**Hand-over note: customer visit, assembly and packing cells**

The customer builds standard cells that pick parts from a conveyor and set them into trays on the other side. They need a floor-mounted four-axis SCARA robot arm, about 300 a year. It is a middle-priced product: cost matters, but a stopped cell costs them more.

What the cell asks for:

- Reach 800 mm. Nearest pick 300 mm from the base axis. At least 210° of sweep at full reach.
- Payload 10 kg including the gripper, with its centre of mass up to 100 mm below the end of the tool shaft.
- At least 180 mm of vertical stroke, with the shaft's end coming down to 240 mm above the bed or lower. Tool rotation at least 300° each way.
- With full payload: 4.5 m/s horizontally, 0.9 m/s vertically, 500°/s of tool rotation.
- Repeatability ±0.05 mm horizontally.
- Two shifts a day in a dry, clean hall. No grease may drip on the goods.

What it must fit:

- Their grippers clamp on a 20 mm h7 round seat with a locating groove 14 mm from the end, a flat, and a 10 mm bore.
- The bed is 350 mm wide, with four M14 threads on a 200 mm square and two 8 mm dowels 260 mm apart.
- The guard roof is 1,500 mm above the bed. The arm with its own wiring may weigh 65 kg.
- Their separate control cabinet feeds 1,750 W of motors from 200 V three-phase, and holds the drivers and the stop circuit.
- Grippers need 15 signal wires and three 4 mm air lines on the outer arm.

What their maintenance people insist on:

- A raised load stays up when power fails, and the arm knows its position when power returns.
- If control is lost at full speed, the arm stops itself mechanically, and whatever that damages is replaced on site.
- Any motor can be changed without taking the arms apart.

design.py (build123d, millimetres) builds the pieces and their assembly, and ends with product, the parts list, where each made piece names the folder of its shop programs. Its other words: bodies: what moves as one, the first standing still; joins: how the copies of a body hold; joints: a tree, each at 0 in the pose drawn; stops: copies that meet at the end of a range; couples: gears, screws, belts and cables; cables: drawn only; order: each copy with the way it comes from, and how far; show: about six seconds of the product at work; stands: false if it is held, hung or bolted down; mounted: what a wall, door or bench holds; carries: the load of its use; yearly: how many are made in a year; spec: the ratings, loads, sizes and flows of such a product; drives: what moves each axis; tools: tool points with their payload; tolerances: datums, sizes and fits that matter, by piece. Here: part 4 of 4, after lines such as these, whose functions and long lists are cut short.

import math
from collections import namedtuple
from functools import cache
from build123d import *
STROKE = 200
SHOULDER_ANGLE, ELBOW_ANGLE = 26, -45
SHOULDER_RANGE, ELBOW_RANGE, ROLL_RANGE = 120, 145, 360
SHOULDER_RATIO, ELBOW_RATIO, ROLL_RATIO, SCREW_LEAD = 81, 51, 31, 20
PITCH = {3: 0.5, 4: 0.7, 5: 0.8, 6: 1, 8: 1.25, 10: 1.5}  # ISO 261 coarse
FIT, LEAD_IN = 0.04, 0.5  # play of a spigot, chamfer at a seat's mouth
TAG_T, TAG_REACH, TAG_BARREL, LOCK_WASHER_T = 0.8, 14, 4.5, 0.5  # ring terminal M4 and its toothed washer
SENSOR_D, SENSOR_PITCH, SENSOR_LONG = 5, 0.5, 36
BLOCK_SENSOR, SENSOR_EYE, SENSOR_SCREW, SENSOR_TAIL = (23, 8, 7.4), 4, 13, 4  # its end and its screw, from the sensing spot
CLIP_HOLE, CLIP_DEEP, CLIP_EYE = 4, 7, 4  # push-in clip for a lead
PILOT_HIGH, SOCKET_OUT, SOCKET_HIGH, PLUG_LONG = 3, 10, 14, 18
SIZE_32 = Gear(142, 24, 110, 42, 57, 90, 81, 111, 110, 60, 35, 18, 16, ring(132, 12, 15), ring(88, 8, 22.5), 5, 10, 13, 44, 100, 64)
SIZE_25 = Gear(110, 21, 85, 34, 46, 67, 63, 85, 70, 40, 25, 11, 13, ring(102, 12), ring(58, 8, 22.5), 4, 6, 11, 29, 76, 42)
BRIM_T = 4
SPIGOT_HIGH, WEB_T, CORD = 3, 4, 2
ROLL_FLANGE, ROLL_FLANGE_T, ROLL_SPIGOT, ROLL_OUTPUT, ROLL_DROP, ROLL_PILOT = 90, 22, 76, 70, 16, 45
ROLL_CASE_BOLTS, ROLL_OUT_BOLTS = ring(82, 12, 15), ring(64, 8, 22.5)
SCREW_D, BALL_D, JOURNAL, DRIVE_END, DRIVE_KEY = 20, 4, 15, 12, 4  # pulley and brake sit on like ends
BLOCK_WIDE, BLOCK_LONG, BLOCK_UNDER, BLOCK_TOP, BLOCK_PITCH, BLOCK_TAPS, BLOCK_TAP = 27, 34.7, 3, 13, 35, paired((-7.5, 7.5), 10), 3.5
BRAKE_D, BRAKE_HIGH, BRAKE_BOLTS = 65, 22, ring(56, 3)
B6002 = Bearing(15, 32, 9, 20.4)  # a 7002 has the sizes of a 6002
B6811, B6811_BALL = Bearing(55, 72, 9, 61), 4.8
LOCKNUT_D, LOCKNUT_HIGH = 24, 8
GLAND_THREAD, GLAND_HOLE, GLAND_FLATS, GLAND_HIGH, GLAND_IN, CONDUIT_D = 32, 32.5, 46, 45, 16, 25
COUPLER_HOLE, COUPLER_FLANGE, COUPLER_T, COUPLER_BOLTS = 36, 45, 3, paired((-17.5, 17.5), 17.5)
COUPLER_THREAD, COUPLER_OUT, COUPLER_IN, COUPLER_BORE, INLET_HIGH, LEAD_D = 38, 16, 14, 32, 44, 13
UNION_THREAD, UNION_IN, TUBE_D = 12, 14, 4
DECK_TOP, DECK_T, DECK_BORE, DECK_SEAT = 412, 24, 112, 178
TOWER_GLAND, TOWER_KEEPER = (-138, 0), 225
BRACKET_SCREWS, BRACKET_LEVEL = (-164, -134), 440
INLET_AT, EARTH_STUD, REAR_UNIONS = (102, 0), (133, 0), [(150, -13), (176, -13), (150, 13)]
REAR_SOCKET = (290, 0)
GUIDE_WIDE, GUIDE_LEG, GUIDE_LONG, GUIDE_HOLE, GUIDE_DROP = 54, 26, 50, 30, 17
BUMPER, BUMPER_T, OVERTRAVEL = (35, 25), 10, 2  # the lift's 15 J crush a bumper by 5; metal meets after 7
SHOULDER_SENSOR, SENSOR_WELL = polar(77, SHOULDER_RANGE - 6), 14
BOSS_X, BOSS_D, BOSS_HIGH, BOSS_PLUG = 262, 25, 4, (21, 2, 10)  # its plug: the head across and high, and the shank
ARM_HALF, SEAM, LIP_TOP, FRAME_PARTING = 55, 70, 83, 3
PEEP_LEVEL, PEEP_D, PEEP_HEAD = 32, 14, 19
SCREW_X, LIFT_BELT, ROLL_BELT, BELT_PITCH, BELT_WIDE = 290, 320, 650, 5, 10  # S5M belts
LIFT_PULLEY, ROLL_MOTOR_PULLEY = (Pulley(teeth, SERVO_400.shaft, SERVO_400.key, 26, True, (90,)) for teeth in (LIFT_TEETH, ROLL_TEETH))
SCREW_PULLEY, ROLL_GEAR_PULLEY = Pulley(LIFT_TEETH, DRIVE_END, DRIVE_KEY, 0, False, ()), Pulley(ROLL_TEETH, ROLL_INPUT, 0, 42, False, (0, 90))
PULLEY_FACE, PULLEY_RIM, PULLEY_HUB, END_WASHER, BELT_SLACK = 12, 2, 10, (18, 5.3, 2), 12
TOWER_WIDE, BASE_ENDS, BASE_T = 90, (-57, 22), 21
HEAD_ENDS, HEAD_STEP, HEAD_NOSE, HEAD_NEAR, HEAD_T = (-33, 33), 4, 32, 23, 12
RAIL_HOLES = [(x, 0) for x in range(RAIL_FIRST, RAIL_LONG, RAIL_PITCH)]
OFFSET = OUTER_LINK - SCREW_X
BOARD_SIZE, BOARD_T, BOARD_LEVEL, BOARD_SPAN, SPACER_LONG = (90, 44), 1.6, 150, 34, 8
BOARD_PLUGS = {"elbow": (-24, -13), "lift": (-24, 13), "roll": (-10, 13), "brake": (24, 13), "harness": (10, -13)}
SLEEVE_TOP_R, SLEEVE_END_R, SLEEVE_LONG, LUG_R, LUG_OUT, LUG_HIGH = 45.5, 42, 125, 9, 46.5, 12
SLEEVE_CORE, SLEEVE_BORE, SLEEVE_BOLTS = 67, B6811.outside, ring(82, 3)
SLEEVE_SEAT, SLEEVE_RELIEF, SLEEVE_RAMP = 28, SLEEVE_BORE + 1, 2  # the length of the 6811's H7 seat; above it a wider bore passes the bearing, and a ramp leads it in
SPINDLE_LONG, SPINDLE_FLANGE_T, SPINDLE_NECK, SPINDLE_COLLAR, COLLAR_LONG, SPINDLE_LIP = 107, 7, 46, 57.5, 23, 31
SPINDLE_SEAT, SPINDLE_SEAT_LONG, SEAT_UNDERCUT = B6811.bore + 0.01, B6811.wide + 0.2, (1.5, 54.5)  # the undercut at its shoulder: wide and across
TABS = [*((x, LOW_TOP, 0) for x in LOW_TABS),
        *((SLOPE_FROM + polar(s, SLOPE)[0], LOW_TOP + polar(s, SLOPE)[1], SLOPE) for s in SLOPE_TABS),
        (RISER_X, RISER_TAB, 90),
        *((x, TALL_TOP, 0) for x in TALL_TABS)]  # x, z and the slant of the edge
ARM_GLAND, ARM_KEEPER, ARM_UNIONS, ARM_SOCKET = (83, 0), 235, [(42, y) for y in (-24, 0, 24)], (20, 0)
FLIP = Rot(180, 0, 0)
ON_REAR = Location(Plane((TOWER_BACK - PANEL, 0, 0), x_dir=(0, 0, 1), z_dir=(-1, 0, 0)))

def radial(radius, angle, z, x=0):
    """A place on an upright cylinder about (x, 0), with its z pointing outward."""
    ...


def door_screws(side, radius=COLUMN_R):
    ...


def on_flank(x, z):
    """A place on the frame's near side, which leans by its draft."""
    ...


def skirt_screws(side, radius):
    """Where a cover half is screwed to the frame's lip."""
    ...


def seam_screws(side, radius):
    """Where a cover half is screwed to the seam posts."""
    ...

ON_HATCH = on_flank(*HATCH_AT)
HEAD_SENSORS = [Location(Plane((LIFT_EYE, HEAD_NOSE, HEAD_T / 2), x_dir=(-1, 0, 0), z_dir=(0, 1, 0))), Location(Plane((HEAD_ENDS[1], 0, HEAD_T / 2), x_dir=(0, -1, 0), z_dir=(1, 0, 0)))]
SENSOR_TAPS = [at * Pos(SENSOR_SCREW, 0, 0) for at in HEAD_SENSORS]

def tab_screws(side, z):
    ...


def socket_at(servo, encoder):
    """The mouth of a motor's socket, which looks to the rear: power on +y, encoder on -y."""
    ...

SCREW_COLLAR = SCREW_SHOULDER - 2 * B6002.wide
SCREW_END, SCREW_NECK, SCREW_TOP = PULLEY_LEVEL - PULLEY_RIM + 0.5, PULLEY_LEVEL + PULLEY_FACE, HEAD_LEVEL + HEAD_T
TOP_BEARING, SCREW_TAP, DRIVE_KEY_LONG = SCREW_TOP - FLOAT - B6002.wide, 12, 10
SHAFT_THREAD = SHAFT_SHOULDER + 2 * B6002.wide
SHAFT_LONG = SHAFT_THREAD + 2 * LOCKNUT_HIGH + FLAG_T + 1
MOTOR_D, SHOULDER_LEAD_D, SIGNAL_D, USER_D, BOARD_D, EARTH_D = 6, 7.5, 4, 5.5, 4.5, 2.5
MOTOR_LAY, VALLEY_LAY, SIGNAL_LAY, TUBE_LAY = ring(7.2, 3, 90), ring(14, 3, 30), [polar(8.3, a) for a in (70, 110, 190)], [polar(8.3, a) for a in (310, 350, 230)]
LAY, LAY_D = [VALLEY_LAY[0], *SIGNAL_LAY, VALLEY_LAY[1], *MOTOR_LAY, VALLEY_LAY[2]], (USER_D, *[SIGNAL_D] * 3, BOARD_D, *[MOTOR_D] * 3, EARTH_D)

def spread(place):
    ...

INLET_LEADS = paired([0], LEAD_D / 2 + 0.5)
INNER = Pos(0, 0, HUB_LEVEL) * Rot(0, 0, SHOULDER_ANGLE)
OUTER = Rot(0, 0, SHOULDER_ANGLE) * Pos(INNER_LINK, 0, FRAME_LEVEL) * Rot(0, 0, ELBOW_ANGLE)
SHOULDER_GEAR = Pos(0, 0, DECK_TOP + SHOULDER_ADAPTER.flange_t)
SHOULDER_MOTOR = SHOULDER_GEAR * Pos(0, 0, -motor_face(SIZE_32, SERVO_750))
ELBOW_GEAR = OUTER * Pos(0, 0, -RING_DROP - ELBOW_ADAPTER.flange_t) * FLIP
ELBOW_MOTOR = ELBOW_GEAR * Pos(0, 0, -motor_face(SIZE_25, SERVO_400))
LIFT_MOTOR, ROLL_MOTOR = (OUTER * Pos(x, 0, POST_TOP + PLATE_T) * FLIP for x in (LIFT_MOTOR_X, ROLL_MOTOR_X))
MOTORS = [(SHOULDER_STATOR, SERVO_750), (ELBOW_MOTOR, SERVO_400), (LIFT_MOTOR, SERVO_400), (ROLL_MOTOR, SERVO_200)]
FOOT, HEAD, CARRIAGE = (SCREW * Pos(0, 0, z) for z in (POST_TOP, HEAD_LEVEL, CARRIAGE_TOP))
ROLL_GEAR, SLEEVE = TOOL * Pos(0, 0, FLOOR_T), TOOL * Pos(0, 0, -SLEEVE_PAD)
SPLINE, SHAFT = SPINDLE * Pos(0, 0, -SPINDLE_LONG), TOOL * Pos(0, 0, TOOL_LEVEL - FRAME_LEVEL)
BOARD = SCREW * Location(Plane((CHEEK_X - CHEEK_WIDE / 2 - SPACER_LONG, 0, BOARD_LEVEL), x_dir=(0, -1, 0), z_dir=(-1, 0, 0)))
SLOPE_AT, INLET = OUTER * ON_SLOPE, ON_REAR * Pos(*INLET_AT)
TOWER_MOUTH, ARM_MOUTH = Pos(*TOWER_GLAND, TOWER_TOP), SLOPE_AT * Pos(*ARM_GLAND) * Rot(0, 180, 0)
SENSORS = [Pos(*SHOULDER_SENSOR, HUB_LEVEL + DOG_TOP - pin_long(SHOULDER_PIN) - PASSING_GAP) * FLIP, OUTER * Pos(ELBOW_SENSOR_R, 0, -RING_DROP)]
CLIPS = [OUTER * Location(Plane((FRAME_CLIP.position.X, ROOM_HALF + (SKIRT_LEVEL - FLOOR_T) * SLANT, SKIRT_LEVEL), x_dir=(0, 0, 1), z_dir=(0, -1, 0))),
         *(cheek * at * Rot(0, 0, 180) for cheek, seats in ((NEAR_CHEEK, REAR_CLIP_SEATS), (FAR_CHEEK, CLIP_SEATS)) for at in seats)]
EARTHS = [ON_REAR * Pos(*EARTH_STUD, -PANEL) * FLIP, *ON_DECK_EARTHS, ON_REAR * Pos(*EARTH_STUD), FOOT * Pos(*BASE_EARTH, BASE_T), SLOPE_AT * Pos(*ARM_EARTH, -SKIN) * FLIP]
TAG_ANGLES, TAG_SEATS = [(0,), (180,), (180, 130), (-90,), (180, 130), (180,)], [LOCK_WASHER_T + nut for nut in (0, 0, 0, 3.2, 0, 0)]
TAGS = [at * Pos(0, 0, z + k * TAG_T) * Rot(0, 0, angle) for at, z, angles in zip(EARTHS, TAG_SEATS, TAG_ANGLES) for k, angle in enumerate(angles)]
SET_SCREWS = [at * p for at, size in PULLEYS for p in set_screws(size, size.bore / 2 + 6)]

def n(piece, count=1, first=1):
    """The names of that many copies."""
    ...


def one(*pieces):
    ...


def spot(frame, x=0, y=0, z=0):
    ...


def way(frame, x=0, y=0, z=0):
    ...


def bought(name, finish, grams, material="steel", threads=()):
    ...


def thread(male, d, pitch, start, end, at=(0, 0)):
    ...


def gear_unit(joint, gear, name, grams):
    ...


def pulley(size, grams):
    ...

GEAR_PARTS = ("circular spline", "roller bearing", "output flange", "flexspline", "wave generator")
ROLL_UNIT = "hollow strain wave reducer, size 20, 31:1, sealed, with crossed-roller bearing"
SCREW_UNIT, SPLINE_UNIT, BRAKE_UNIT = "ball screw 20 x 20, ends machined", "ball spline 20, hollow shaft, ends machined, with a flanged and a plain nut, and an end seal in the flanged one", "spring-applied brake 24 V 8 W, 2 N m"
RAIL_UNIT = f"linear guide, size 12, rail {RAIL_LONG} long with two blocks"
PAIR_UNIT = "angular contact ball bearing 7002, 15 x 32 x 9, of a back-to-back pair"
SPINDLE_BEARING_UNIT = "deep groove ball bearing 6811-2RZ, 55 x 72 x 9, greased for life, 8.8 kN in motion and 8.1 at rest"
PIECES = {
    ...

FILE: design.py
    **gear_unit("Elbow", SIZE_25, f"size 25, {ELBOW_RATIO}:1", (500, 460, 240, 200, 185)),
    "Roll flexspline": bought(ROLL_UNIT, "blackened steel", 580), "Roll wave generator": bought(ROLL_UNIT, "steel", 260),
    "Roll circular spline": bought(ROLL_UNIT, "steel", 540, threads=[thread(False, 3, PITCH[3], -ROLL_DROP, 7 - ROLL_DROP, at) for at in ROLL_OUT_BOLTS]),
    "Ball screw": bought(SCREW_UNIT, "steel", 760, threads=[thread(True, JOURNAL, 1, SCREW_NECK, SCREW_COLLAR), thread(False, 5, PITCH[5], SCREW_END, SCREW_END + SCREW_TAP)]),
    "Ball nut": bought(SCREW_UNIT, "steel", 430),
    "Spline shaft": bought(SPLINE_UNIT, "blackened steel", 950, threads=[thread(True, JOURNAL, 1, SHAFT_THREAD, SHAFT_LONG)]), "Spline nut": bought(SPLINE_UNIT, "steel", 330),
    "Plain spline nut": bought(SPLINE_UNIT, "steel", 200), "Spline end seal": bought(SPLINE_UNIT, "black rubber", 1, "rubber NBR"), "Spline shim": bought("shim 28 x 34.8, 0.3 to 0.8 thick, chosen so that the flange clamps", "steel", 1.3),
    "Guide rail": bought(RAIL_UNIT, "steel", 180),
    "Guide block": bought(RAIL_UNIT, "steel", 34, threads=[thread(False, 3, PITCH[3], BLOCK_TOP, BLOCK_TOP - BLOCK_TAP, at) for at in BLOCK_TAPS]),
    "Brake coil": bought(BRAKE_UNIT, "blackened steel", 420), "Brake disc": bought(BRAKE_UNIT, "steel", 60),
    "Lift pulley": pulley(LIFT_PULLEY, 37), "Screw pulley": pulley(SCREW_PULLEY, 23), "Roll motor pulley": pulley(ROLL_MOTOR_PULLEY, 90), "Roll gear pulley": pulley(ROLL_GEAR_PULLEY, 64),
    "Pulley washer": bought("shaft end washer 18 x 5.3 x 2", "blackened steel", 3.6),
    "Lift bearing inner": bought(PAIR_UNIT, "steel", 11), "Lift bearing outer": bought(PAIR_UNIT, "steel", 19),
    "Spindle bearing inner": bought(SPINDLE_BEARING_UNIT, "steel", 33), "Spindle bearing outer": bought(SPINDLE_BEARING_UNIT, "steel", 50),
    "Bearing shim": bought("bearing shim 27 x 31.8, 0.3 to 0.8 thick, chosen so that the cap clamps", "steel", 1),
    "Locknut": bought("self-locking bearing nut M15x1", "blackened steel", 15, threads=[thread(False, JOURNAL, 1, 0, LOCKNUT_HIGH)]),
    "Lift belt": bought(f"timing belt S5M {LIFT_BELT} x {BELT_WIDE}", "black rubber", 12, "rubber CR"), "Roll belt": bought(f"timing belt S5M {ROLL_BELT} x {BELT_WIDE}", "black rubber", 24, "rubber CR"),
    "Shoulder key": bought("parallel key DIN 6885 A 6x6x20", "steel", 5), "Shaft key": bought("parallel key DIN 6885 A 5x5x16", "steel", 3),
    "Screw key": bought("parallel key DIN 6885 A 4x4x10", "steel", 1),
    "Shoulder seal": bought("shaft seal 35x47x7 NBR", "black rubber", 10, "rubber NBR"), "Elbow seal": bought("shaft seal 25x35x7 NBR", "black rubber", 6, "rubber NBR"),
    "Wiper": bought("wiper seal 20x26x4 NBR", "black rubber", 2, "rubber NBR"),
    "Hub seal cap": bought("end cap seal 52x7 NBR", "black rubber", 18, "rubber NBR"), "Elbow seal cap": bought("end cap seal 32x7 NBR", "black rubber", 8, "rubber NBR"),
    "Stop dowel": bought("hardened dowel pin ISO 8734 10 m6 x 30", "steel", 18),
    "Boss plug": bought("slotted blanking screw M8 x 10 with a flat head 21 x 2", "zinc steel", 9, threads=[thread(True, 8, PITCH[8], 0, -BOSS_PLUG[2])]),
    "Elbow output washer": bought("washer ISO 7092 6, 300 HV", "zinc steel", 0.8),
    "Origin sensor": bought("inductive proximity sensor M5x0.5, 24 V 10 mA, normally closed, flush, range 2.5 mm", "stainless steel", 6, threads=[thread(True, SENSOR_D, SENSOR_PITCH, 0, SENSOR_LONG)]),
    "Block sensor": bought("inductive proximity sensor 8 x 23 x 7.4, side sensing, 24 V 15 mA, normally closed, range 2.5 mm", "black plastic", 3, "PBT"),
    "Lead clip": bought("push-in clip for a 2.5 mm lead and a 4 mm hole", "black plastic", 0.3, "PA6"),
    "Motor plug": bought("keyed motor power plug, 3 poles, earth and screen, 250 V 15 A", "black plastic", 6, "PA6"), "Encoder plug": bought("keyed round encoder plug, 4 poles and screen, 30 V 1 A", "grey plastic", 3, "PA6"),
    "Harness connector": bought("keyed circular panel socket, shell size 24, 48 poles, 500 V 13 A, earth contact first to make, with a ring that clamps the screens", "black paint", 60, "aluminium", [thread(True, COUPLER_THREAD, 1.5, COUPLER_OUT, COUPLER_T + 2)]),
    "Harness plug": bought("keyed circular plug, shell size 24, 48 poles, 500 V 13 A, with a clamp for two cables and their screens", "black paint", 130, "aluminium", [thread(False, COUPLER_THREAD, 1.5, COUPLER_T + 3, COUPLER_OUT)]),
    "Conduit gland": bought("swivel conduit gland M32 for 25 mm conduit", "black plastic", 55, "PA6", [thread(True, GLAND_THREAD, 1.5, 0, -GLAND_IN)]),
    "Harness grip": bought("slit multi-cable grommet for an M32 gland", "black rubber", 4, "rubber NBR"),
    "Gland nut": bought("gland locknut M32x1.5", "chrome", 16, "brass", [thread(False, GLAND_THREAD, 1.5, 0, 6)]),
    "Air union": bought("push-in bulkhead union M12x1 for 4 mm tube", "black paint", 16, "brass", [thread(True, UNION_THREAD, 1, 0, -UNION_IN)]),
    "Earth washer": bought("toothed lock washer DIN 6798 A M4", "zinc steel", 0.1), "Earth terminal": bought("crimp ring terminal M4 for 1.5 mm2", "chrome", 0.8, "copper"),
    "Elbow flag": bought("grooved pin ISO 8740 5x12", "steel", 1.8), "Guide grommet": bought("cable grommet for a 30 mm hole in 2 mm sheet", "black rubber", 4, "rubber EPDM"),
    "User socket": bought("D-sub socket DA-15", "chrome", 12), "Socket screw": bought("D-sub jack post, 4-40 UNC inside, M3 x 8 outside", "chrome", 1.1, "brass", [thread(True, 3, PITCH[3], 0, -8)]),
    "Board spacer": bought("spacer 6 x 3.2 x 8", "chrome", 1.4, "brass"),
    "Pedestal plug": bought("rubber blanking plug for a 25 mm hole", "black rubber", 5, "rubber EPDM"), "Frame plug": bought("rubber blanking plug for a 14 mm hole", "black rubber", 2, "rubber EPDM"),
}

BODIES = {
    "base": one("Pedestal"),
    "shoulder rotor": one("Shoulder rotor", "Shoulder key", "Shoulder wave generator", "Shoulder shaft washer", "Shoulder shaft screw"),
    "inner arm": [*one("Inner arm", "Shoulder output flange", "Shoulder circular spline", "Shoulder output O-ring", "Hub dowel", "Hub seal cap", "Shoulder holder", "Shoulder dog", "Shoulder buffer", "Hub cap",
                       "Boss plug", "Elbow holder", "Elbow buffer", "Elbow stop pin", "Elbow flag", "Elbow dowel", "Elbow seal cap", "Elbow cap", "Elbow output flange", "Elbow circular spline", "Elbow output O-ring"),
                  *n("Hub screw", 8), *n("Hub washer", 8), *n("Holder screw", 4), *n("Hub cap screw", 2), *n("Elbow output screw", 8), *n("Elbow output washer", 8), *n("Elbow cap screw", 4)],
    "outer arm": [*one("Outer frame", "Elbow adapter", "Elbow seal", "Elbow motor", "Elbow encoder", "Elbow flexspline", "Elbow roller bearing", "Elbow dog", "Elbow dog screw", "Elbow case O-ring", "Belt hatch",
                       "Frame plug", "Roll motor", "Roll encoder", "Lift motor", "Lift encoder", "Lift belt", "Roll belt", "Roll flexspline", "Sleeve", "Sleeve cap", "Wiper", "Tower foot", "Bearing shim",
                       "Tower head", "Bearing cap", "Brake coil", "Junction board", "Near cover", "Far cover", "Rear post", "Front post", "Top plate", "Keeper nut", "Top bearing outer", "Cover earth stud"),
                  *n("Elbow motor screw", 4), *n("Elbow gear screw", 11), *n("Hatch screw", 2), *n("Motor plate", 2), *n("Plate washer", 8), *n("Plate screw", 8),
                  *n("Motor screw", 8), *n("Motor plug", 3, 2), *n("Encoder plug", 3, 2), *n("Roll gear screw", 12), *n("Sleeve cap screw", 3), *n("Foot dowel", 2), *n("Foot screw", 3),
                  *one("Spindle bearing outer", "Tie bolt", "Tower cheek", "Rail cheek", "Guide rail"), *n("Rail screw", len(RAIL_HOLES)),
                  *n("Cheek dowel", 4), *n("Cheek foot screw", 4), *n("Cheek head screw", 4), *n("Lift bearing outer", 2), *n("Bearing cap screw", 4), *n("Lift bumper", 2),
                  *n("Brake screw", 3), "Origin sensor-2", "Sensor nut-2", *n("Block sensor", 2), *n("Sensor screw", 2), *n("Lead clip", 5), *n("Board spacer", 4), *n("Board screw", 4),
                  *n("Tab nut", 14), *n("Skirt screw", 12), *n("Seam screw", 10),
                  *n("Top screw", 14), *n("End screw", 2), "Conduit gland-2", "Harness grip-2", "Gland nut-2", "Gland keeper-2", "Keeper screw-2", *n("Air union", 3, 4), *n("Union nut", 3, 4), "User socket-2",
                  *n("Socket screw", 2, 3), *n("Socket nut", 2, 3), *n("Earth washer", 2, 5), *n("Earth terminal", 3, 6), "Earth screw-3", "Earth nut-3"],
    "elbow rotor": one("Elbow rotor", "Shaft key", "Elbow wave generator", "Elbow shaft washer", "Elbow shaft screw"),
    "lift rotor": [*one("Lift rotor", "Lift pulley", "Pulley set screw", "Pulley washer", "Pulley end screw"), "Shaft key-2"],
    "ball screw": [*one("Ball screw", "Screw pulley", "Locknut", "Brake disc", "Top bearing inner"), "Pulley washer-2", "Pulley end screw-2", *n("Screw key", 2), *n("Lift bearing inner", 2)],
    "carriage": ["Carriage-1", "Ball nut-1", "Lift flag-1", "Bearing cap-2", "Bearing shim-2", *n("Flag screw", 2), *n("Ball nut screw", 4), *n("Bearing cap screw", 4, 5), *n("Lift bearing outer", 2, 3),
                 "Saddle-1", *n("Guide block", 2), *n("Block screw", 8), *n("Saddle screw", 2)],
    "roll rotor": ["Roll rotor-1", "Shaft key-3", "Roll motor pulley-1", "Pulley set screw-2", "Pulley washer-3", "Pulley end screw-3"],
    "roll input": ["Roll wave generator-1", "Roll gear pulley-1", *n("Pulley set screw", 2, 3)],
    "spindle": ["Spindle-1", "Spindle bearing inner-1", "Roll circular spline-1", "Spline nut-1", "Plain spline nut-1", "Spline end seal-1", "Spline shim-1", *n("Spindle screw", 8), *n("Spline nut screw", 4)],
    "shaft": ["Spline shaft-1", "Roll flag-1", *n("Locknut", 2, 2), *n("Lift bearing inner", 2, 3)],
}
JOINS = [
    ["Shoulder seal-1", "Shoulder adapter-1", "press"], ["Elbow seal-1", "Elbow adapter-1", "press"], ["Wiper-1", "Sleeve cap-1", "press"], ["Spindle bearing inner-1", "Spindle-1", "press"], ["Spline end seal-1", "Spline nut-1", "press"],
    ["Pedestal plug-1", "Pedestal-1", "press"], ["Frame plug-1", "Outer frame-1", "press"], ["Elbow flag-1", "Inner arm-1", "press"],
    ["Elbow stop pin-1", "Elbow holder-1", "press"], ["Elbow buffer-1", "Elbow stop pin-1", "press"], ["Cover earth stud-1", "Top plate-1", "press"], ["Guide grommet-1", "Harness guide-1", "snap"],
    ["Shoulder dog-1", "Shoulder holder-1", "press"], ["Shoulder buffer-1", "Shoulder dog-1", "press"], ["Hub seal cap-1", "Inner arm-1", "press"], ["Elbow seal cap-1", "Inner arm-1", "press"],
    *([nut, "Harness guide-1", "press"] for nut in n("Bracket nut", 2)),
    *([clip, seat, "press"] for clip, seat in zip(n("Lead clip", 5), one("Outer frame", "Rail cheek", "Rail cheek", "Tower cheek", "Tower cheek"))),
    ["Harness grip-1", "Conduit gland-1", "press"], ["Harness grip-2", "Conduit gland-2", "press"],
    ["Lift bumper-1", "Bearing cap-1", "glue"], ["Lift bumper-2", "Tower head-1", "glue"],
    *([nut, "Near cover-1" if k < len(TABS) else "Far cover-1", "press"] for k, nut in enumerate(n("Tab nut", 14))),
    *([f"{part.title()} plug-{k}", f"{joint} {part}-1", "press"] for k, joint in enumerate(("Shoulder", "Elbow", "Lift", "Roll"), 1) for part in ("motor", "encoder")),
]
ABOVE, BELOW = [0, 0, 1], [0, 0, -1]


def hinge(name, on_body, moves, frame, **more):
    return {"name": name, "type": "hinge", "on": on_body, "moves": moves, "at": spot(frame), "axis": ABOVE, **more}


JOINTS = [
    hinge("shoulder", "base", "inner arm", SHOULDER_GEAR * Pos(0, 0, (BRIM_T + SIZE_32.flange_t) / 2), range=[-SHOULDER_RANGE - SHOULDER_ANGLE, SHOULDER_RANGE - SHOULDER_ANGLE]),
    hinge("elbow", "inner arm", "outer arm", ELBOW_GEAR * Pos(0, 0, (BRIM_T + SIZE_25.flange_t) / 2), range=[-ELBOW_RANGE - ELBOW_ANGLE, ELBOW_RANGE - ELBOW_ANGLE]),
    # From bumper to bumper; the controller keeps to the stroke
    {"name": "lift", "type": "slide", "on": "outer arm", "moves": "carriage", "at": spot(CARRIAGE), "axis": ABOVE, "range": [-STROKE - OVERTRAVEL, OVERTRAVEL]},
    hinge("roll", "carriage", "shaft", CARRIAGE * Pos(OFFSET, 0, -B6002.wide), range=[-ROLL_RANGE, ROLL_RANGE]),
    hinge("shoulder rotor", "base", "shoulder rotor", SHOULDER_MOTOR), hinge("elbow rotor", "outer arm", "elbow rotor", ELBOW_MOTOR),
    hinge("ball screw", "outer arm", "ball screw", FOOT * Pos(0, 0, BASE_T - B6002.wide)), hinge("lift rotor", "outer arm", "lift rotor", LIFT_MOTOR),
    hinge("spindle", "outer arm", "spindle", ROLL_GEAR * Pos(0, 0, 8)), hinge("roll input", "outer arm", "roll input", ROLL_GEAR), hinge("roll rotor", "outer arm", "roll rotor", ROLL_MOTOR),
]
COUPLES = [
    {"follows": "shoulder rotor", "drive": "shoulder", "ratio": SHOULDER_RATIO, "between": one("Shoulder wave generator", "Shoulder circular spline"), "unit": True},
    {"follows": "elbow rotor", "drive": "elbow", "ratio": -ELBOW_RATIO, "between": one("Elbow wave generator", "Elbow circular spline"), "unit": True},
    {"follows": "ball screw", "drive": "lift", "ratio": -360 / SCREW_LEAD, "between": one("Ball screw", "Ball nut"), "unit": True},
    {"follows": "lift rotor", "drive": "ball screw", "between": one("Lift pulley", "Screw pulley"), "belt": "Lift belt-1"},
    # The spindle turns the shaft through the ball spline, which is no reducer and lets the shaft slide
    {"follows": "spindle", "drive": "roll", "ratio": 1, "between": one("Spline nut", "Spline shaft"), "unit": True},
    {"follows": "roll input", "drive": "spindle", "ratio": ROLL_RATIO, "between": one("Roll wave generator", "Roll circular spline"), "unit": True},
    {"follows": "roll rotor", "drive": "roll input", "between": one("Roll motor pulley", "Roll gear pulley"), "belt": "Roll belt-1"},
]
# At about 3,000 rpm, with 70% through a strain wave gear and 90% through the ball screw; the hinges' peaks are their gears' limits, to which the drivers are set.
# The controller keeps the lift to 30 m/s2 with 10 kg. The brake, on the ball screw itself, holds 630 N against the 117 N of shaft and payload
DRIVES = [
    {"joint": "shoulder", "by": one("Shoulder motor", "Shoulder rotor"), "rated": 130, "peak": 395, "speed": 225},
    {"joint": "elbow", "by": one("Elbow motor", "Elbow rotor"), "rated": 44, "peak": 127, "speed": 360},
    {"joint": "lift", "by": one("Lift motor", "Lift rotor"), "rated": 350, "peak": 1050, "speed": 1000, "brake": True},
    {"joint": "roll", "by": one("Roll motor", "Roll rotor"), "rated": 13, "peak": 27, "speed": 580},
]


def put(copies, toward=None, travel=40):
    return {"put": copies, "from": toward, "travel": travel} if toward else {"put": copies}


def each(copies, places, travel=20):
    """A step for each copy, which comes along its own z."""
    return [put([copy], way(place, z=1), travel) for copy, place in zip(copies, places)]


def group(name, toward, travel, *steps):
    return [{"group": name, "steps": list(steps)}, put([f"@{name}"], toward, travel)]


def motor(joint):
    return one(f"{joint} motor", f"{joint} rotor", f"{joint} encoder")


def bearing(name, k):
    return [f"{name} bearing inner-{k}", f"{name} bearing outer-{k}"]


def gear_drive(joint, key, out, back, side):
    """Adapter and strain wave unit, built up on the bench; the motor goes in last, with its key, as it does when it is changed."""
    return [put(one(f"{joint} adapter")), put(one(f"{joint} seal"), out), put(one(f"{joint} case O-ring"), out), put(one(*(f"{joint} {part}" for part in GEAR_PARTS)), out, 60),
            *group(f"{joint.lower()} motor", back, 60, put(motor(joint)), put([key], side, 10)), put(n(f"{joint} motor screw", 4), back, 160),
            put(one(f"{joint} shaft washer"), out, 50), put(one(f"{joint} shaft screw"), out, 60)]


def stop_pin(joint, pin, screw, out, tip, travel):
    """Holder, pin and sleeve go in as one, with both arms in place."""
    return [*group(f"{joint.lower()} holder", out, travel, put(one(f"{joint} holder")), put(one(pin), out, 70), put(one(f"{joint} buffer"), tip, 45)), put(n("Holder screw", 2, screw), out, travel)]


def pulley_end(k):
    return [put([f"Pulley washer-{k}"], BELOW), put([f"Pulley end screw-{k}"], BELOW)]


def belt_drive(joint, key, pulley, screw, end, first):
    """A motor on its sliding plate. It is lowered nearer to the driven pulley, so that the slack belt passes the lower flange, and then drawn back."""
    name = f"{joint.lower()} motor"
    return [{"group": name, "steps": [put([f"Motor plate-{first // 4 + 1}"]), put(motor(joint), ABOVE), put(n("Motor screw", 4, first), ABOVE, 140),
                                      put([key], FORE, 10), put([pulley], BELOW), *pulley_end(end), *each([f"Pulley set screw-{screw}"], SET_SCREWS[screw - 1:])]},
            {"put": [f"@{name}"], "path": [[round(BELT_SLACK * v, 2) for v in FORE], [0, 0, 80]]},
            put(n("Plate washer", 4, first), ABOVE), put(n("Plate screw", 4, first), ABOVE)]


def fittings(frame, k):
    """Air unions and the user socket, on the rear panel (0) or the top plate (1)."""
    out, back = way(frame, z=1), way(frame, z=-1)
    return [put(n("Air union", 3, 3 * k + 1), out), put(n("Union nut", 3, 3 * k + 1), back), put([f"User socket-{k + 1}"], out),
            put(n("Socket screw", 2, 2 * k + 1), out), put(n("Socket nut", 2, 2 * k + 1), back)]


def earth(k, fastener, *under):
    """An earth point: its washer, what lies under its ring terminals, these, and the nut or screw that clamps them."""
    terminals = n("Earth terminal", len(TAG_ANGLES[k]), 1 + sum(map(len, TAG_ANGLES[:k])))
    return [put([copy], way(EARTHS[k], z=1), 20) for copy in (f"Earth washer-{k + 1}", *under, *terminals, fastener)]


def cover_half(name, side, k):
    places = [OUTER * p for p in tab_screws(side, 0)]
    return [*group(name.lower(), way(OUTER, y=side), 70, put(one(name)), *each(n("Tab nut", 7, 7 * k + 1), [p * FLIP for p in places], 8)),
            *each(n("Skirt screw", 6, 6 * k + 1), [OUTER * p for p in skirt_screws(side, ARM_HALF)])]


FORE, AFT, NEAR, REAR, FRONT = way(OUTER, x=1), way(OUTER, x=-1), way(OUTER, y=-1), [-1, 0, 0], [1, 0, 0]
UPHILL_OUT, UPHILL_IN = way(SLOPE_AT, z=1), way(SLOPE_AT, z=-1)
ORDER = [
    put(one("Pedestal")), put(one("Deck dowel"), ABOVE, 80),
    *group("shoulder drive", ABOVE, 260, *gear_drive("Shoulder", "Shoulder key-1", ABOVE, BELOW, FRONT), put(n("Shoulder gear screw", 12), ABOVE, 70),
           put(n("Stop dowel", 2) + one("Hub dowel", "Shoulder output O-ring"), ABOVE, 70), put(one("Shoulder stop"), ABOVE, 60),
           put(one("Origin sensor"), BELOW, 60), put(one("Sensor nut"), ABOVE, 60), put(one("Grease plug"), [0, -1, 0])),
    put(n("Deck screw", 8) + n("Long deck screw", 2), ABOVE, 90),

    *group("inner arm", ABOVE, 120, put(one("Inner arm")), put(one("Elbow flag", "Elbow output O-ring", "Boss plug"), ABOVE, 80)),
    put(n("Hub washer", 8), ABOVE, 110), put(n("Hub screw", 8), ABOVE, 130), put(one("Hub seal cap"), ABOVE, 110),
    *stop_pin("Shoulder", "Shoulder dog", 1, ABOVE, BELOW, 150), put(one("Hub cap"), ABOVE), put(n("Hub cap screw", 2), ABOVE),
    *group("outer arm", ABOVE, 90, put(one("Outer frame")),
           *group("elbow drive", BELOW, 240, *gear_drive("Elbow", "Shaft key-1", BELOW, ABOVE, FORE), put(one("Elbow dowel"), BELOW)),
           put(one("Elbow dog"), BELOW), put(n("Elbow gear screw", 11) + one("Elbow dog screw"), BELOW, 90),
           put(["Origin sensor-2"], ABOVE, 100), put(["Sensor nut-2"], ABOVE, 80),
           # The spindle is clocked true before its screws are tightened, its bearing goes on warm, and the sleeve centres on that bearing before the gear's screws are tightened
           *group("roll gear", ABOVE, 220, put(one("Roll flexspline", "Roll circular spline", "Roll wave generator")), put(one("Roll gear pulley"), ABOVE),
                  *each(n("Pulley set screw", 2, 3), SET_SCREWS[2:]), put(one("Spindle"), BELOW), put(n("Spindle screw", 8), BELOW, 120), put(bearing("Spindle", 1), BELOW)),
           put(one("Sleeve"), BELOW, 140), put(n("Roll gear screw", 12), ABOVE, 100), put(one("Roll belt"), ABOVE, 60), put(n("Foot dowel", 2), ABOVE),
           *group("lift tower", ABOVE, 350, put(one("Carriage")), put(["Bearing shim-2"], ABOVE), put(bearing("Lift", 3), ABOVE), put(bearing("Lift", 4), ABOVE), put(["Bearing cap-2"], ABOVE),
                  put(n("Bearing cap screw", 4, 5), ABOVE), put(one("Ball screw", "Ball nut"), ABOVE, 330), put(n("Ball nut screw", 4), ABOVE, 60),
                  put(one("Lift flag"), ABOVE, 60), put(n("Flag screw", 2), ABOVE, 60),
                  *group("tower foot", BELOW, 80, put(one("Tower foot")), put(one("Bearing shim"), ABOVE), put(bearing("Lift", 1), ABOVE), put(bearing("Lift", 2), ABOVE), put(one("Bearing cap"), ABOVE),
                         put(n("Bearing cap screw", 4), ABOVE), put(one("Lift bumper"), ABOVE), put(n("Cheek dowel", 2), ABOVE)),
                  put(one("Locknut"), BELOW, 50), put(one("Screw key"), FORE, 10), put(one("Lift belt"), BELOW), put(one("Screw pulley"), BELOW), *pulley_end(2),
                  *group("lift guide", ABOVE, 310, put(one("Rail cheek")), put(one("Guide rail"), FORE), put(n("Rail screw", len(RAIL_HOLES)), FORE),
                         put(["Guide block-2"], ABOVE, 90), put(["Guide block-1"], ABOVE, 50), put(one("Saddle"), FORE), put(n("Block screw", 8), FORE)),
                  put(one("Tower cheek"), ABOVE, 310), put(n("Cheek foot screw", 4), BELOW, 60), put(n("Saddle screw", 2), FORE, 50), put(n("Cheek dowel", 2, 3), ABOVE),
                  *group("tower head", ABOVE, 50, put(one("Tower head")), put(["Lift bumper-2"], BELOW)), put(n("Cheek head screw", 4), ABOVE), put(bearing("Top", 1), ABOVE),
                  put(["Screw key-2"], FORE, 10), put(one("Brake coil", "Brake disc"), ABOVE), put(n("Brake screw", 3), ABOVE, 60)),
           put(n("Foot screw", 3), ABOVE, 360), put(one("Tie bolt"), BELOW, 110),
           # The spline shaft goes up through gear and carriage, and is hung by its first locknut at once
           *group("ball spline", BELOW, 520, put(one("Spline nut", "Plain spline nut", "Spline end seal", "Spline shaft")), put(one("Spline shim"), ABOVE, 420)),
           put(["Locknut-2"], ABOVE), put(n("Spline nut screw", 4), BELOW, 90), put(one("Roll flag"), ABOVE), put(["Locknut-3"], ABOVE),
           *group("sleeve cap", BELOW, 90, put(one("Sleeve cap")), put(one("Wiper"), ABOVE)), put(n("Sleeve cap screw", 3), BELOW),
           *earth(4, "Earth screw-3"), put(n("Block sensor", 2), ABOVE), *each(n("Sensor screw", 2), [HEAD * p for p in SENSOR_TAPS]), *each(n("Lead clip", 5), CLIPS, 10),
           put(n("Board spacer", 4), AFT), put(one("Junction board"), AFT), put(n("Board screw", 4), AFT),
           *belt_drive("Roll", "Shaft key-3", "Roll motor pulley-1", 2, 3, 1), *belt_drive("Lift", "Shaft key-2", "Lift pulley-1", 1, 1, 5)),
    put(n("Elbow output washer", 8), BELOW, 50), put(n("Elbow output screw", 8), BELOW, 80), put(one("Elbow seal cap"), BELOW, 50),
    *stop_pin("Elbow", "Elbow stop pin", 3, BELOW, ABOVE, 80), put(one("Elbow cap"), BELOW), put(n("Elbow cap screw", 4), BELOW),
    put(one("Motor plug", "Encoder plug"), BELOW, 12), put(n("Motor plug", 3, 2) + n("Encoder plug", 3, 2), ABOVE, 12),
    *earth(1, "Earth screw-1"), *earth(2, "Earth screw-2"),
    *group("harness guide", REAR, 80, put(one("Harness guide")), put(n("Bracket nut", 2), [0, 1, 0], 8), put(one("Guide grommet"), BELOW, 10)), put(n("Guide screw", 2), [0, -1, 0]),
    put(one("Conduit gland"), ABOVE), put(one("Gland nut"), BELOW, 12), put(one("Harness grip"), BELOW, 20), put(one("Gland keeper"), ABOVE), put(one("Keeper screw"), ABOVE),
    *group("rear panel", REAR, 100, put(one("Rear panel")), put(one("Harness connector"), REAR), put(n("Connector screw", 4), REAR), put(n("Connector nut", 4), FRONT),
           *earth(0, "Earth stud-1"), *earth(3, "Earth nut-2", "Earth nut-1"), *fittings(ON_REAR, 0)),
    put(n("Rear panel screw", 8), REAR), put(one("Harness plug"), REAR),
    put(["Pedestal cover-1"], [0, -1, 0]), put(["Pedestal cover-2"], [0, 1, 0]), *each(n("Pedestal cover screw", 8), door_screws(-90) + door_screws(90)),
    put(one("Pedestal plug"), [0, -1, 0]), put(one("Frame plug"), way(OUTER * on_flank(0, PEEP_LEVEL), z=1)),
    put(one("Belt hatch"), NEAR), put(n("Hatch screw", 2), way(OUTER * ON_HATCH, z=1)),
    *cover_half("Far cover", 1, 1), put(one("Rear post", "Front post"), ABOVE, 340), *each(n("Seam screw", 5, 6), [OUTER * p for p in seam_screws(1, ARM_HALF)]),
    *cover_half("Near cover", -1, 0), *each(n("Seam screw", 5), [OUTER * p for p in seam_screws(-1, ARM_HALF)]),
    *group("top plate", ABOVE, 180, put(one("Top plate")), put(one("Cover earth stud"), UPHILL_OUT), *earth(5, "Earth nut-3"),
           put(["Conduit gland-2"], UPHILL_OUT), put(["Gland nut-2"], UPHILL_IN), put(["Harness grip-2"], UPHILL_IN), put(["Gland keeper-2"], UPHILL_OUT),
           put(["Keeper screw-2"], UPHILL_OUT), put(one("Keeper nut"), UPHILL_IN), *fittings(SLOPE_AT, 1)),
    *each(n("Top screw", 14), [OUTER * p for p in tab_screws(-1, 0) + tab_screws(1, 0)]), put(n("End screw", 2), ABOVE),
]


def via(body, frame, at, heading):
    return [body, spot(frame, *at), way(frame, *heading)]


def in_base(*points):
    return [via("base", Location(), at, heading) for at, heading in points]


def in_arm(*points):
    return [via("outer arm", OUTER, at, heading) for at, heading in points]


def cable(d, *points, finish="black rubber"):
    return {"d": d, "finish": finish, "through": list(points)}


RISE, FALL, AHEAD, BACK = (0, 0, 1), (0, 0, -1), (1, 0, 0), (-1, 0, 0)
# Stations of the conduit, each with its z along the way. Its 1,080 mm stand free between the glands, which are 840 apart at most;
ARCH = [("base", TOWER_MOUTH * Pos(0, 0, GLAND_HIGH)), ("base", Pos(-76, 0, 875) * Rot(0, 21, 0)), ("inner arm", INNER * Pos(220, 15, 596) * Rot(0, 94, 0)),
        ("outer arm", ARM_MOUTH * Pos(8, 0, -GLAND_HIGH - 50) * Rot(0, -18, 0)), ("outer arm", ARM_MOUTH * Pos(0, 0, -GLAND_HIGH))]


def over_the_arch(lay):
    """From the harness guide through both glands, at one place in the conduit's section."""
    stations = [("base", Pos(*TOWER_GLAND, BRACKET_LEVEL - GUIDE_DROP), lay), *(("base", TOWER_MOUTH * Pos(0, 0, z), spread(lay)) for z in (-GLAND_IN, 0)),
                *((body, frame, lay) for body, frame in ARCH), *(("outer arm", ARM_MOUTH * Pos(0, 0, z), spread(lay)) for z in (0, GLAND_IN))]
    return [via(body, frame, (*place, 0), RISE) for body, frame, place in stations]


def from_connector(pin):
    """The power poles are on -y, the signals on +y."""
    return via("base", INLET, (*pin, -COUPLER_IN), FALL)


def to_the_arm(pin, k):
    """From the connector up the cable tower and through the conduit."""
    x, y = LAY[k]
    return [from_connector(pin), *in_base(((TOWER_GLAND[0] + 12 + x, 2 * y, 165), RISE)), *over_the_arch(LAY[k])]


def to_motor(k, encoder):
    frame, servo = MOTORS[k]
    return via("outer arm" if k else "base", frame * socket_at(servo, encoder), (0, 0, PLUG_LONG), FALL)


def to_board(plug):
    return via("outer arm", BOARD, (*BOARD_PLUGS[plug], BOARD_T + 5), FALL)


def from_sensor(k):
    return via("outer arm" if k else "base", SENSORS[k], (0, 0, SENSOR_LONG), RISE)


def in_clip(k, heading):
    return via("outer arm", CLIPS[k], (0, 0, CLIP_EYE), heading)


def down_the_cheek(k, clip, *to_the_clips):
    """A block sensor's lead, through both clips of a cheek."""
    return [via("outer arm", HEAD * HEAD_SENSORS[k], (BLOCK_SENSOR[0] - SENSOR_EYE, 0, SENSOR_TAIL / 2), AHEAD), *in_arm(*to_the_clips), in_clip(clip, BACK), in_clip(clip + 1, BACK)]


def at_terminal(k, heading):
    return via("base" if k < 5 else "outer arm", TAGS[k], (TAG_REACH, 0, TAG_BARREL / 2), heading)


def controller_cable(k, *floor):
    return cable(LEAD_D, *in_base(*floor), *(via("base", INLET, (*INLET_LEADS[k], z), FALL) for z in (INLET_HIGH, COUPLER_OUT + 4)))


def air_tube(k, rise, loop):
    return cable(TUBE_D, via("base", ON_REAR, (*REAR_UNIONS[k], -UNION_IN), FALL), *in_base((rise, RISE)), *over_the_arch(TUBE_LAY[k]),
                 via("outer arm", SLOPE_AT, *loop), via("outer arm", SLOPE_AT, (*ARM_UNIONS[k], -UNION_IN), RISE), finish="#3a78c2 plastic")


POWER, SIGNAL, EARTH = "#d9731a plastic", "#6b6f76 plastic", "green-yellow plastic"
# The drivers, the 24 V supply and the stop circuit are in the controller's cabinet, with the fuses and each motor's overload trip.
# Its stop button opens the drivers' contactor, which shorts each motor through its braking resistor, and the lift's brake falls in.
# Rails: 200 V three-phase from four servo drivers (shoulder 4.4 A, 13 A peak; elbow and lift 2.8 A, 8.5 A peak; roll 1.6 A, 5 A peak);
#        5 V, 0.2 A to each encoder from its driver; 24 V, 0.1 A for the origin sensors; 24 V, 0.33 A from the controller's brake output; protective earth.
# Both of the controller's cables end in one plug, so that none can be swapped. Of its 48 poles
#        the power cable has 17: three phases and an earth core for each motor (shoulder 1.5 mm2, the others 0.75), and the frame's earth (1.5);
#        its screen and those of the four motor leads are clamped all round to the connector's earthed shell, and at the far end to each motor's frame;
#        the signal cable has 27: 5 V, 0 V and a data pair for each encoder, 7 for the junction board, 3 for the shoulder's sensor, and the screen;
#        4 stay empty between the two. The junction board feeds the brake and the elbow, lift and roll sensors.
# The encoders keep every axis's position without power; the origin sensors serve only to set it again after a motor or belt is changed.
# Each motor is earthed by the fourth core of its lead. The frame's earth has a screw of its own on the pedestal; from a second screw bonds run to the rear panel
#        and the lift tower, and on to the top plate. A second earth conductor, of 2.5 mm2, comes from the cabinet to the stud outside the rear panel.
#        The paint is masked at these points and under the covers' screws, and the tower's foot is bare. The inner arm carries no wires.
# For the tool, 15 wires join the two user sockets, and three tubes the air unions.
CABLES = [
    cable(CONDUIT_D, *(via(body, frame, (0, 0, 0), RISE) for body, frame in ARCH)),
    controller_cable(0, ((-50, -190, LEAD_D / 2), (-1, 0.6, 0)), ((-150, -106, LEAD_D / 2), (-1, 0.9, 0)), ((-264, -29, 64), (-0.08, 0.58, 1))),
    controller_cable(1, ((-43, -177, LEAD_D / 2), (-1, 0.6, 0)), ((-140, -95, LEAD_D / 2), (-1, 0.9, 0)), ((-264, -14, 64), (-0.08, 0.58, 1))),
    # Shoulder
    cable(SHOULDER_LEAD_D, from_connector((-8, -8)), *in_base(((-90, -12, 104), (1, -0.1, 0.35)), ((-10, -43, 205), (0.25, -0.1, 1))), to_motor(0, False), finish=POWER),
    cable(SIGNAL_D, from_connector((-8, 9)), *in_base(((-90, 13, 102), (1, 0.1, 0.3)), ((-8, 43, 190), (0.3, 0.1, 1))), to_motor(0, True), finish=SIGNAL),
    cable(2.5, from_sensor(0), *in_base(((*SHOULDER_SENSOR, DECK_TOP - DECK_T - 6), FALL), ((-52, 48, 300), (-0.2, -0.3, -1)), ((-88, 8, 125), (-0.7, -0.3, -0.8))), [*from_connector((-8, 3))[:2], REAR]),
    # Elbow, roll and lift motors
    cable(MOTOR_D, *to_the_arm((0, -13), 7), *in_arm(((188, -16, 240), (-1, -0.3, -0.15)), ((60, -20, 226), (-1, -0.05, -0.2)), ((0, -35, 150), FALL)), to_motor(1, False), finish=POWER),
    cable(MOTOR_D, *to_the_arm((7, -11), 6), *in_arm(((200, -24, 236), (-1, -0.4, -0.3)), ((140, -28, 222), (-1, -0.1, -0.35))), to_motor(3, False), finish=POWER),
    cable(MOTOR_D, *to_the_arm((8, -4), 5), *in_arm(((216, -24, 240), (-0.6, -0.5, -1)), ((190, -37, 214), (-1, 0, -0.9))), to_motor(2, False), finish=POWER),
    cable(SIGNAL_D, *to_the_arm((1, 12), 1), *in_arm(((188, 14, 240), (-1, 0.3, -0.15)), ((60, 20, 228), (-1, 0.05, -0.2))), to_motor(1, True), finish=SIGNAL),
    cable(SIGNAL_D, *to_the_arm((6, 12), 2), *in_arm(((196, 20, 235), (-1, 0.3, -0.2)), ((135, 26, 226), (-1, 0.2, -0.2))), to_motor(3, True), finish=SIGNAL),
    cable(SIGNAL_D, *to_the_arm((9, 7), 3), *in_arm(((212, 24, 252), (-0.7, 0.7, -0.6)), ((192, 35, 241), (-1, 0.1, -0.45))), to_motor(2, True), finish=SIGNAL),
    # Junction board, sensors and brake
    cable(BOARD_D, *to_the_arm((10, 2), 4), *in_arm(((228, -2, 240), (-0.1, -0.1, -1)), ((222, -10, 160), FALL)), to_board("harness"), finish="grey plastic"),
    cable(2.5, from_sensor(1), *in_arm(((57, 22, 52), (-0.15, 1, 0.3))), in_clip(0, AHEAD), *in_arm(((72, 46, 100), AHEAD), ((200, 46, 112), (1, 0, 0.3))), to_board("elbow")),
    cable(2.5, *down_the_cheek(0, 3, ((295.5, 39, 365), (0, 0.35, -1))), *in_arm(((295, 47, 190), (-0.3, 0.45, -1)), ((276, 49.5, 178), BACK), ((232, 42, 172), (-0.5, -1, -0.2))), to_board("lift")),
    cable(2.5, *down_the_cheek(1, 1, ((320, -32, 379), (-0.7, -0.7, 0.2)), ((298, -48.5, 374), (-1, -0.2, -0.5)), ((262, -48.8, 354), (-1, 0.1, -0.9))),
          *in_arm(((240, -30, 184), (-0.6, 1, -0.4)), ((232, -2, 172), (0, 1, -0.6))), to_board("roll")),
    cable(3, via("outer arm", HEAD * radial(BRAKE_D / 2, -100, HEAD_T + 14), (0, 0, 0), RISE), *in_arm(((281, -51.6, 378), FALL), ((268, -51.6, 280), (-0.3, 0, -1)), ((226, -30, 185), (0, 0.3, -1))), to_board("brake")),
    # Earth
    cable(EARTH_D, from_connector((0, -4)), *in_base(((-112, 2, 170), RISE)), at_terminal(1, BACK), finish=EARTH),
    cable(EARTH_D, at_terminal(0, AHEAD), *in_base(((-174, 0, 195), RISE), ((-162, -20, 270), (0.3, -0.1, 1)), ((-108, -14, 355), (0.2, 0.1, 1))), at_terminal(2, BACK), finish=EARTH),
    cable(EARTH_D, at_terminal(3, AHEAD), *in_base(((-116, 8, 382), (-1, 0, 0))), *over_the_arch(LAY[8]), *in_arm(((218, -4, 235), (0, 0, -1)), ((218, 0, 115), FALL)), at_terminal(5, BACK), finish=EARTH),
    cable(EARTH_D, at_terminal(6, AHEAD), *in_arm(((226, 28, 108), RISE), ((216, 46, 215), (-0.1, 0.1, 1)), ((184, 43, 272), (-0.2, -0.1, 1))), at_terminal(7, BACK), finish=EARTH),
    cable(3, at_terminal(4, AHEAD), *in_base(((-205, -34, 126), (-1, -0.2, -0.6)), ((-248, -44, 66), (0, -0.3, -1)), ((-158, -115, 1.5), (1, -0.9, 0)), ((-55, -199, 1.5), (1, -0.6, 0)))),
    # For the tool
    cable(USER_D, via("base", ON_REAR, (*REAR_SOCKET, -9), FALL), *in_base(((-145, 6, 318), (0.1, 0.1, 1))), *over_the_arch(LAY[0]),
          via("outer arm", SLOPE_AT, (48, 4, -42), BACK), via("outer arm", SLOPE_AT, (*ARM_SOCKET, -9), RISE), finish="grey plastic"),
    air_tube(0, (-144, -13, 190), ((59, -16, -34), (-1, -0.5, 0))),
    air_tube(1, (-151, -13, 191), ((58, -1, -31), BACK)),
    air_tube(2, (-146, 13, 172), ((66, 8, -43), (-1, 0.65, 0))),
]

product = {
    "name": "Four-axis SCARA robot",
    "yearly": 300,
    "pieces": PIECES,
    "bodies": BODIES,
    "joins": JOINS,
    "joints": JOINTS,
    "stops": [{"joint": "lift", "at": -STROKE - OVERTRAVEL, "between": ["Ball nut-1", "Lift bumper-1"]}, {"joint": "lift", "at": OVERTRAVEL, "between": ["Ball nut-1", "Lift bumper-2"]}],
    "couples": COUPLES,
    "drives": DRIVES,
    "tools": [{"on": "Spline shaft-1", "at": spot(SHAFT), "payload_kg": 10}],  # with its centre of mass up to 100 below the shaft's end
    "carries": [{"on": ["Spline shaft-1"], "newtons": 100}],
    # The 6811's seats: k5 on the spindle, true to the roll gear's register; H7 in the sleeve, true to its spigot
    "tolerances": {"Spindle": {"datums": [[ROLL_PILOT / 2 + 4, 0, 0], [ROLL_PILOT / 2, 0, -1]],
                               "features": [{"at": [SPINDLE_SEAT / 2, 0, B6811.wide / 2 - SPINDLE_LONG], "size": [-0.008, 0.005], "position": 0.02, "ra": 0.8}]},
                   "Sleeve": {"datums": [[SLEEVE_TOP_R - 1, 0, 0], [(ROLL_SPIGOT - FIT) / 2, 0, SPIGOT_HIGH / 2]],
                              "features": [{"at": [SLEEVE_BORE / 2, 0, SLEEVE_SEAT / 2 - SLEEVE_LONG], "size": "H7", "position": 0.04, "ra": 1.6}]}},
    "cables": CABLES,
    "order": ORDER,
    "show": [{"move": {"shoulder": -70, "elbow": -25, "roll": 90}, "seconds": 1.1}, {"move": {"lift": -STROKE}, "seconds": 0.6}, {"move": {"lift": 0}, "seconds": 0.6},
             {"move": {"shoulder": 25, "elbow": 125, "roll": -270}, "seconds": 1.5}, {"move": {"lift": -0.75 * STROKE}, "seconds": 0.6}, {"move": {"lift": 0}, "seconds": 0.6},
             {"move": {"shoulder": 0, "elbow": 0, "roll": 0}, "seconds": 1.1}],
    "stands": False,
    "mounted": one("Pedestal"),
    "spec": {"grams": 54000, "volts": 200, "watts": 1750,
             # The payload at the shoulder's full acceleration, its outward pull at full speed, and the lift's rated push
             "loads": [{"on": "Spline shaft-1", "newtons": 250, "way": way(OUTER, y=1), "at": spot(SHAFT)}, {"on": "Spline shaft-1", "newtons": 434, "way": FORE, "at": spot(SHAFT)},
                       {"on": "Spline shaft-1", "newtons": 350, "way": ABOVE, "at": spot(SHAFT)}]},
}
